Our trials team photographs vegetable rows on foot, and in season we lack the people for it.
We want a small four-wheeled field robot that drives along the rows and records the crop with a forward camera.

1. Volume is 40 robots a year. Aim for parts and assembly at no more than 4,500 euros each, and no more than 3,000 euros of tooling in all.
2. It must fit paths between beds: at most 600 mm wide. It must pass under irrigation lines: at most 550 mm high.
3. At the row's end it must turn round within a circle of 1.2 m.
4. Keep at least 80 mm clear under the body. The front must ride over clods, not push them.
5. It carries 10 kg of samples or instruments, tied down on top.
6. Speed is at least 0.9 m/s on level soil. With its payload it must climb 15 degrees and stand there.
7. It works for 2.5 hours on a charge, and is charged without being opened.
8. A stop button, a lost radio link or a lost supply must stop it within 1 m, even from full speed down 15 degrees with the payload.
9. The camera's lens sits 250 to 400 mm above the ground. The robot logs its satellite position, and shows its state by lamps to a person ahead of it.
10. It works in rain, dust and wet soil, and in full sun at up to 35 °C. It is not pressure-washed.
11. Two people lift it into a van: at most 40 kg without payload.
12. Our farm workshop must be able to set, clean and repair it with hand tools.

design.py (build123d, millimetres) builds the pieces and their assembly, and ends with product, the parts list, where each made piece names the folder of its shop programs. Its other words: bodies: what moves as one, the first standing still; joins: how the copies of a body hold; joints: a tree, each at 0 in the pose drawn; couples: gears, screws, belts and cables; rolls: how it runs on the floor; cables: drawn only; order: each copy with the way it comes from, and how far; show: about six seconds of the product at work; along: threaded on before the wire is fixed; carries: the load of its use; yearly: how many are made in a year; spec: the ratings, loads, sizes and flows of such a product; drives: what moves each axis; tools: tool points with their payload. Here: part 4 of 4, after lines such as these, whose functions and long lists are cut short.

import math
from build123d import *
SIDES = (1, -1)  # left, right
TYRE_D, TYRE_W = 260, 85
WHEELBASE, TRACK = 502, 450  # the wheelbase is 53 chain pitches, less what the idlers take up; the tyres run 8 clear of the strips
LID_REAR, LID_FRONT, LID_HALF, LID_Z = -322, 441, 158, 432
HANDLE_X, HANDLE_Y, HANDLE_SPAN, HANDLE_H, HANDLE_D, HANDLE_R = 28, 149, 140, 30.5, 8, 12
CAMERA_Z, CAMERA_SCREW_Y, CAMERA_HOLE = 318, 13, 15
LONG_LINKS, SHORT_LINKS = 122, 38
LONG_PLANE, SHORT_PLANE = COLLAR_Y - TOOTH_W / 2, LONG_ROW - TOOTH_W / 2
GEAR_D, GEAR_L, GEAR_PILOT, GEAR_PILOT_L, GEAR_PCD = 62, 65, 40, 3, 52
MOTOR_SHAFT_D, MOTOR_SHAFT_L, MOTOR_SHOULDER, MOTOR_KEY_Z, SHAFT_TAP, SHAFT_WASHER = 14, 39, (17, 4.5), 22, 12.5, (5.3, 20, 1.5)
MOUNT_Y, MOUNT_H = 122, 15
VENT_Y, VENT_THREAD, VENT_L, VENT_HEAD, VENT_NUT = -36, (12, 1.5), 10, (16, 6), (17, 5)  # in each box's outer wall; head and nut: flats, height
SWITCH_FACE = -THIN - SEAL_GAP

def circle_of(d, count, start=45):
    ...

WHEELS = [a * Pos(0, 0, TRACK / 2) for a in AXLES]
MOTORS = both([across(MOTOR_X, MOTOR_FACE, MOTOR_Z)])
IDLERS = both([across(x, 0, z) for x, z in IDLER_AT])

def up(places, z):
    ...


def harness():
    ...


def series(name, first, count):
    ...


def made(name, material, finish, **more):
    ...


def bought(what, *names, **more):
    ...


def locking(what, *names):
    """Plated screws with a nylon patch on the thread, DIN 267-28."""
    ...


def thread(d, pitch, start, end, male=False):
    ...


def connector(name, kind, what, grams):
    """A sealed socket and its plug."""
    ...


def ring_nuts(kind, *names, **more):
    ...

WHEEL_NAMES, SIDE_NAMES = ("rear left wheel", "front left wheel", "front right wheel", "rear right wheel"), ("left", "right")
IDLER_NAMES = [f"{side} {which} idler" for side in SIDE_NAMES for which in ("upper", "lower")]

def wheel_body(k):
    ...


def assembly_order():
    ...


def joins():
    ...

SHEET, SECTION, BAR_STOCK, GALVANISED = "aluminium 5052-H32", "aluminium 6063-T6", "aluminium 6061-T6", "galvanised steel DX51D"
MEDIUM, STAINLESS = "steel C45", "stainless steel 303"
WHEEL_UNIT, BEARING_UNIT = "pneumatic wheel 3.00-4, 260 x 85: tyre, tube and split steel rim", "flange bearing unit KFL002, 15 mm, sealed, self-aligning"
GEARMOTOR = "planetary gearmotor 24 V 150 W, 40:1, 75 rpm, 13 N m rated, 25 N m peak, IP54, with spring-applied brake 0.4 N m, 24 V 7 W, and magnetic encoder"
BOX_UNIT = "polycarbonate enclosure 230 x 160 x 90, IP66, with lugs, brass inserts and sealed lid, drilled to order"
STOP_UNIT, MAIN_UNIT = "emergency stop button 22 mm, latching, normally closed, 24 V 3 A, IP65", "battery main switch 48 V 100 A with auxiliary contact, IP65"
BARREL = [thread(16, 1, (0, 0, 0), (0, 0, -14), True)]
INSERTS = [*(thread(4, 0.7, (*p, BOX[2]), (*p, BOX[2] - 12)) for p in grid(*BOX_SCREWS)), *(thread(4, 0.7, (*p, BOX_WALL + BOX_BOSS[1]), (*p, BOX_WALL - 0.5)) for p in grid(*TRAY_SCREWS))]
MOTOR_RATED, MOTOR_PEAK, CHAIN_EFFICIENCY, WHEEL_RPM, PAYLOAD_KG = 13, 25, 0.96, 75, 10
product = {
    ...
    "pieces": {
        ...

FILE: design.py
        **made("Handle backing", SHEET, "black anodised aluminium"), **made("Hub cap", "PA12", "black plastic"), **made("Hub disc", "acrylic", "white plastic"),
        **made("Hub", BAR_STOCK, "anodised aluminium"), **made("Axle", MEDIUM, "zinc steel"), **made("Sprocket", MEDIUM, "blackened steel"), **made("Motor sprocket", MEDIUM, "blackened steel"),
        **made("Spacer", BAR_STOCK, "aluminium"), **made("Long spacer", BAR_STOCK, "aluminium"), **made("Sleeve spacer", BAR_STOCK, "aluminium"), **made("Sprocket housing", BAR_STOCK, "aluminium"),
        **made("Idler pin", STAINLESS, "stainless steel"), **made("Idler", MEDIUM, "blackened steel"), **made("Dowel bush", STAINLESS, "stainless steel"), **made("Seal plate", "stainless steel 304", "stainless steel"),
        **made("Wear strip", "acetal (POM)", "white plastic"), **made("Battery pad", "foam", "black rubber"), **made("Notch filler", "foam", "black rubber"),
        **made("Motor saddle", "rubber EPDM", "black rubber"), **made("Controller board", "FR4", "green plastic"),
        **bought(WHEEL_UNIT, "Tyre", finish="black rubber", material="rubber NR", grams=900),
        **bought(WHEEL_UNIT, "Inner tube", finish="black rubber", material="rubber", grams=150),
        **bought(WHEEL_UNIT, "Rim half", finish="black paint", material="steel DC01", grams=225),
        **bought(BEARING_UNIT, "Bearing housing", finish="zinc", grams=55), **bought(BEARING_UNIT, "Bearing insert", finish="steel", grams=45),
        **bought(GEARMOTOR, "Gearmotor", finish="dark grey paint", grams=2380, threads=[thread(5, 0.8, (*p, 0), (*p, -10)) for p in circle_of(GEAR_PCD, 4)]),
        **bought(GEARMOTOR, "Gearmotor shaft", finish="steel", grams=170, threads=[thread(5, 0.8, (0, 0, MOTOR_SHAFT_L), (0, 0, MOTOR_SHAFT_L - SHAFT_TAP))]),
        **bought("BEARING 6805", "Sleeve bearing inner", "Sleeve bearing outer"), **bought("BEARING 6900", "Idler bearing inner", "Idler bearing outer"),  # sealed, 2RS
        **bought(f"roller chain ISO 606 06B-1, {LONG_LINKS} links", "Long chain", finish="blackened steel", grams=470),
        **bought(f"roller chain ISO 606 06B-1, {SHORT_LINKS} links", "Short chain", finish="blackened steel", grams=148),
        **bought("parallel key DIN 6885 A 5 x 5 x 32", "Key", finish="steel", material=MEDIUM), **bought("parallel key DIN 6885 A 5 x 5 x 25", "Motor key", finish="steel", material=MEDIUM),
        **bought("V-ring VA-25", "V ring", finish="black rubber", material="rubber NBR"), **bought("heavy washer DIN 7349 M8", "End washer", "Idler washer", finish="zinc steel", grams=9),
        **bought("wide washer 5.3 x 20 x 1.5", "Shaft washer", finish="zinc steel", grams=3),
        **bought("battery LiFePO4 25.6 V 12 Ah, IP65, with 30 A BMS protection and thermistor", "Battery", finish="#1f4f9a plastic", grams=3000),
        **bought("insulating boot for a battery terminal", "Terminal boot", finish="black rubber", material="rubber EPDM"),
        **bought("hook-and-loop strap 25 x 500", "Battery strap", finish="black fabric", material="fabric", flexible=True, grams=12),
        **bought("dual brushed motor driver 6 to 33 V, 2 x 25 A, with settable current limit and heat sinks", "Motor driver", finish="aluminium", grams=110),
        **bought("DC contactor 80 A, coil 24 V 3 W", "Contactor", finish="black plastic", grams=130),
        **bought("blade fuse block 32 V, three circuits, with fuses 30 A, 3 A and 5 A", "Fuse block", finish="#c8501e plastic", grams=75),
        **bought("bus bar 100 A, four screws", "Bus bar", finish="brass", grams=45),
        **bought("shunt regulator 31 V with brake resistor 2.2 ohm, 400 J a stop", "Shunt regulator", finish="aluminium", grams=65),
        **bought("Schottky diode module 100 V 40 A, SOT-227", "Return diode", finish="black plastic", grams=27),
        **bought("aluminium-clad resistor 220 ohm 10 W", "Precharge resistor", finish="aluminium", grams=10),
        **bought(BOX_UNIT, "Power box", "Logic box", finish="light grey plastic", material="PC", threads=INSERTS), **bought(BOX_UNIT, "Box lid", finish="light grey plastic", material="PC"),
        **bought("membrane vent M12 x 1.5, IP68, 450 ml/min at 70 mbar", "Vent", finish="black plastic", grams=2, threads=[thread(*VENT_THREAD, (0, 0, 0), (0, 0, -VENT_L), True)]),
        **bought("polyamide counter nut M12 x 1.5", "Vent nut", finish="black plastic", grams=1, threads=[thread(*VENT_THREAD, (0, 0, 0), (0, 0, VENT_NUT[1]))]),
        # no two plugs that reach the same socket are coded alike
        **connector("Power", "power", "21 mm, IP68, keyed, 4 poles of 30 A", (16, 26)), **connector("Link", "power", "21 mm, IP68, keyed, 9 poles of 5 A", (14, 24)),
        **connector("Signal", "signal", "M12, IP67, coded, 4 to 12 poles", (10, 12)), **connector("Aerial", "aerial", "SMA, IP67, with pigtail", (5, 4)),
        **ring_nuts("power", "Power nut", finish="black plastic", grams=1), **ring_nuts("signal", "Panel nut", "Signal nut", finish="nickel", grams=4), **ring_nuts("aerial", "Aerial nut", finish="nickel", grams=1),
        **bought("screw-mount antenna for GNSS and 2.4 GHz, IP67, two coaxial leads", "Antenna", finish="black plastic", grams=55, threads=BARREL),
        **bought("DC-DC converter 24 V to 5 V 5 A, potted", "Converter", finish="aluminium", grams=90),
        **bought("radio-control receiver 2.4 GHz, 5 V 0.3 W, with antenna socket", "Radio receiver", finish="black plastic", grams=20),
        **bought("GNSS receiver with inertial sensor and antenna socket, USB 5 V 0.7 W", "GNSS receiver", finish="dark grey plastic", grams=25),
        **bought("single-board computer Raspberry Pi 4, 5 V 7.5 W, with heat sink and fan", "Computer", finish="green plastic", grams=90),
        **bought("USB camera 5 V 1 W, M12 lens, IP67", "Camera", finish="black plastic", grams=40, threads=[thread(3, 0.5, (s * CAMERA_SCREW_Y, 0, 0), (s * CAMERA_SCREW_Y, 0, -7)) for s in SIDES]),
        **bought("pilot lamp 16 mm, red LED, 24 V 0.4 W", "Red lamp", finish="#b03a34 plastic", grams=12, threads=BARREL),
        **bought("pilot lamp 16 mm, yellow LED, 24 V 0.4 W", "Yellow lamp", finish="#b8912e plastic", grams=12, threads=BARREL),
        **bought("pilot lamp 16 mm, green LED, 24 V 0.4 W", "Green lamp", finish="#1f5040 plastic", grams=12, threads=BARREL),
        **bought(STOP_UNIT, "Stop button", finish="red plastic", grams=35, threads=[thread(22, 1.5, (0, 0, 0), (0, 0, -16), True)]),
        **bought(STOP_UNIT, "Stop contact", finish="black plastic", grams=30, threads=[thread(22, 1.5, (0, 0, SWITCH_FACE), (0, 0, -17))]),
        **bought(MAIN_UNIT, "Main switch", finish="black plastic", grams=110, threads=[thread(22, 1.5, (0, 0, 0), (0, 0, 9), True)]),
        **bought(MAIN_UNIT, "Main switch knob", finish="red plastic", grams=25, threads=[thread(22, 1.5, (0, 0, 0), (0, 0, 10))]),
        **bought("flat sealing ring 26 x 34 x 1.2", "Switch seal", finish="black rubber", material="rubber EPDM"),
        **bought("charge socket 16 mm, two female contacts, 7 A", "Charge socket", finish="nickel", grams=14, threads=BARREL),
        **bought("rubber cap for a 16 mm socket", "Socket cap", finish="black rubber", material="rubber EPDM"),
        **bought("anti-vibration mount 15 x 15, two studs M4 x 10", "Rubber mount", finish="black rubber", grams=8,
                 threads=[thread(4, 0.7, (0, 0, 0), (0, 0, -10), True), thread(4, 0.7, (0, 0, MOUNT_H), (0, 0, MOUNT_H + 10), True)]),
        **bought("self-adhesive flat cable clip 32 x 12", "Cable clip", finish="black plastic", material="PA6"),
        **bought("wide washer DIN 9021 M4", "Strip washer", finish="zinc steel", grams=1),
        **bought("open grommet 10 for a hole of 14", "Grommet", finish="black rubber", material="rubber EPDM"),
        **bought("ISO7380 M4x10", "Wall screw", "Rear screw", "Post screw", "Wear screw", "Cradle screw", "Bracket screw", finish="zinc steel"), **bought("ISO7380 M4x16", "Idler plate screw", finish="zinc steel"),
        **bought("CLINCH M4", "Lid nut", "Corner nut", "Guard nut", "Hatch nut", "Unit nut"), **bought("CLINCH M5", "Cross nut", "Plate nut", "Rail nut"), **bought("STUD M5x25", "Bearing stud"),
        **bought("ISO10511 M4", "Box nut", "Wall nut", "Rear nut", "Post nut", "Wear nut", "Cradle nut", "Bracket nut", "Idler plate nut"), **bought("ISO7040 M5", "Bearing nut", "Rim nut"), **bought("ISO7380 M5x12", "Rim screw"), **bought("ISO7380 M4x20", "Box screw"),
        **bought("STANDOFF M4x18", "Lamp standoff"), **bought("STANDOFF M4x12", "Pane standoff"), **bought("STANDOFF M3x8", "Board standoff"), **bought("STANDOFF M2.5x8", "Computer standoff"),
        **locking("ISO7380 M3x6", "Camera screw", "Board screw"), **locking("ISO7380 M4x6", "Tray screw"), **locking("ISO7380 M4x8", "Lid screw", "Unit screw", "Hatch screw"),
        **locking("ISO7380 M4x10", "Corner screw", "Pane screw"), **locking("ISO7380 M4x20", "Window screw"),
        **locking("ISO7380 M5x10", "Cross screw", "Rail screw"), **locking("ISO7380 M5x12", "Shaft screw", "Handle screw"), **locking("ISO7380 M8x16", "End screw"),
        **locking("ISO4762 M2.5x6", "Computer screw"), **locking("ISO4762 M5x12", "Plate screw"), **locking("ISO4762 M5x25", "Gearhead screw"),
        **locking("ISO4762 M8x16", "Wheel screw"), **locking("ISO4017 M8x25", "Idler screw"),
        **bought("TAPPING 3.5x13", "Strip screw", "Glazing screw"), **bought("DIN6799 8", "Idler clip"),
        **bought("ISO7089 M4", "Box washer"), **bought("ISO7089 M5", "Plate washer", "Rail washer"), **bought("NYLON M4", "Pane washer")},
    "bodies": {
        "body": ["Tub-1"],
        **{name: wheel_body(k) for k, name in enumerate(WHEEL_NAMES, 1)},
        **{f"{side} motor": [*(f"{name}-{n}" for name in ("Gearmotor shaft", "Motor key", "Motor sprocket", "Sleeve spacer", "Shaft washer", "Shaft screw")), *series("Sleeve bearing inner", 2 * n - 1, 2)]
           for n, side in enumerate(SIDE_NAMES, 1)},
        **{name: [f"Idler-{k}", f"Idler bearing outer-{k}"] for k, name in enumerate(IDLER_NAMES, 1)}},
    "joins": joins(),
    "joints": [{"name": name, "type": "hinge", "on": "body", "moves": name, "at": list(place.position), "axis": [0, 1, 0]} for name, place in (
        *zip(WHEEL_NAMES, WHEELS), *zip(("left motor", "right motor"), MOTORS), *zip(IDLER_NAMES, up(IDLERS, LONG_PLANE)))],
    "couples": [couple for n, side in enumerate(SIDE_NAMES, 1) for driven, other in [WHEEL_NAMES[2 * n - 2:2 * n]] for couple in (
        {"follows": f"{side} motor", "drive": driven, "between": [f"Motor sprocket-{n}", f"Sprocket-{n + 4}"], "belt": f"Short chain-{n}"},
        {"follows": other, "drive": driven, "between": [f"Sprocket-{2 * n}", f"Sprocket-{2 * n - 1}"], "belt": f"Long chain-{n}"},
        *({"follows": IDLER_NAMES[k - 1], "drive": driven, "between": [f"Idler-{k}", f"Sprocket-{2 * n - 1}"], "belt": f"Long chain-{n}", "crossed": k % 2 == 1} for k in (2 * n - 1, 2 * n)))],
    # Each gearmotor drives the nearer axle of its side, and through the long chain the other one. With the payload (44 kg in all), a side needs
    # 7 N m to speed up at 1 m/s2 on soil, 12 to climb 15 degrees and 19 to turn on the spot. Each motor has a spring-applied brake:
    # 0.4 N m x 40 = 16 N m a side, against the 7.3 that hold it on 15 degrees. From full speed down that slope it stops in about 0.5 m.
    "drives": [{"joint": name, "by": [f"Gearmotor-{n}", f"Gearmotor shaft-{n}"], "rated": CHAIN_EFFICIENCY * MOTOR_RATED, "peak": CHAIN_EFFICIENCY * MOTOR_PEAK, "speed": WHEEL_RPM * 6, "brake": True}
               for n, name in enumerate(WHEEL_NAMES[::2], 1)],
    "rolls": {"along": [1, 0, 0], "wheels": [[name, f"Tyre-{k}"] for k, name in enumerate(WHEEL_NAMES, 1)]},
    "tools": [{"on": "Lid-1", "at": [HANDLE_X, 0, LID_Z], "payload_kg": PAYLOAD_KG}],
    "carries": [{"on": ["Lid-1"], "newtons": 10 * PAYLOAD_KG}],
    # Rails
    #   battery 25.6 V, 30 A: battery + > supply plug > fuse 30 A > supply plug > main switch > supply plug > contactor > driver B+; battery - > supply plug > bus bar > driver B-; 4 mm2
    #     across the contactor: the return diode, which gives the motors' energy back to the battery when it opens, and the precharge resistor (0.12 A at most)
    #     across the driver: the shunt regulator, which holds it at 31 V if the battery is cut off or full; over 30 V the controller stops on the brakes
    #   logic 25.6 V, 3 A: contactor's live stud > fuse 3 A > link > converter, looped on to the controller's supply socket and its own fuse of 1.5 A; return to the bus bar
    #     2.5 mm2 up to the small fuses, 0.75 mm2 behind them
    #   stop 25.6 V, 0.75 A: controller's stop socket > main switch's auxiliary contact > stop button > contactor's coil and both brakes, each switched to ground by the controller
    #   computer 5 V, 5 A: converter > angled USB-C plug > computer, which feeds camera and GNSS receiver by USB, and its fan by two cores from pins 4 and 6 of its header
    #   controller 5 V, 1 A: regulator on the board > microcontroller, encoders, radio receiver
    #   charging 29.2 V, 4 A: socket + > charge plug > fuse 5 A > battery side of the main fuse; socket - > bus bar
    # Loads and inputs
    #   left and right motor, 8 A rated, 15 A limit: driver M1 and M2 (25 A each), two cores of 2.5 mm2 in each motor's lead
    #   left and right brake, 0.3 A each: brakes socket > link > the other two cores of each motor's lead. They close, and the contactor opens, on the stop button,
    #     the main switch, a radio link lost for 0.2 s, a blown fuse or a flat battery; the controller also closes them at each halt
    #   left and right encoder: the controller's encoder sockets, four cores each; driver commands: driver socket > link, three cores
    #   contactor coil, 0.13 A: coil socket > link, two cores
    #   five lamps: lamp socket, two leads each; radio receiver: radio socket; computer: serial link to the computer socket; antenna: a coaxial lead to each receiver
    # Every lead passes a box's wall by a sealed plug; the lugs of switches and lamps are sealed in adhesive-lined sleeving
    # Each lead ends at the middle of its lug or board plug, which is left undrawn
    "cables": harness(),
    "order": assembly_order(),
    "show": [{"light": True, "seconds": 0.4}, *(step for plant in (450, 900) for step in ({"move": {"roll": plant}, "seconds": 1.3}, {"light": True, "seconds": 0.4})), {"move": {"roll": 0}, "seconds": 2.2}],
    "spec": {"size": [None, TRACK + TYRE_W, LID_Z + HANDLE_H + HANDLE_D / 2], "volts": 25.6, "watts": 104, "run_hours": 2.5,  # watts on average; 770 at the peak
             "grams": 30000,
             "loads": [{"joint": name, "newton_metres": MOTOR_PEAK} for name in WHEEL_NAMES[::2]]},
}
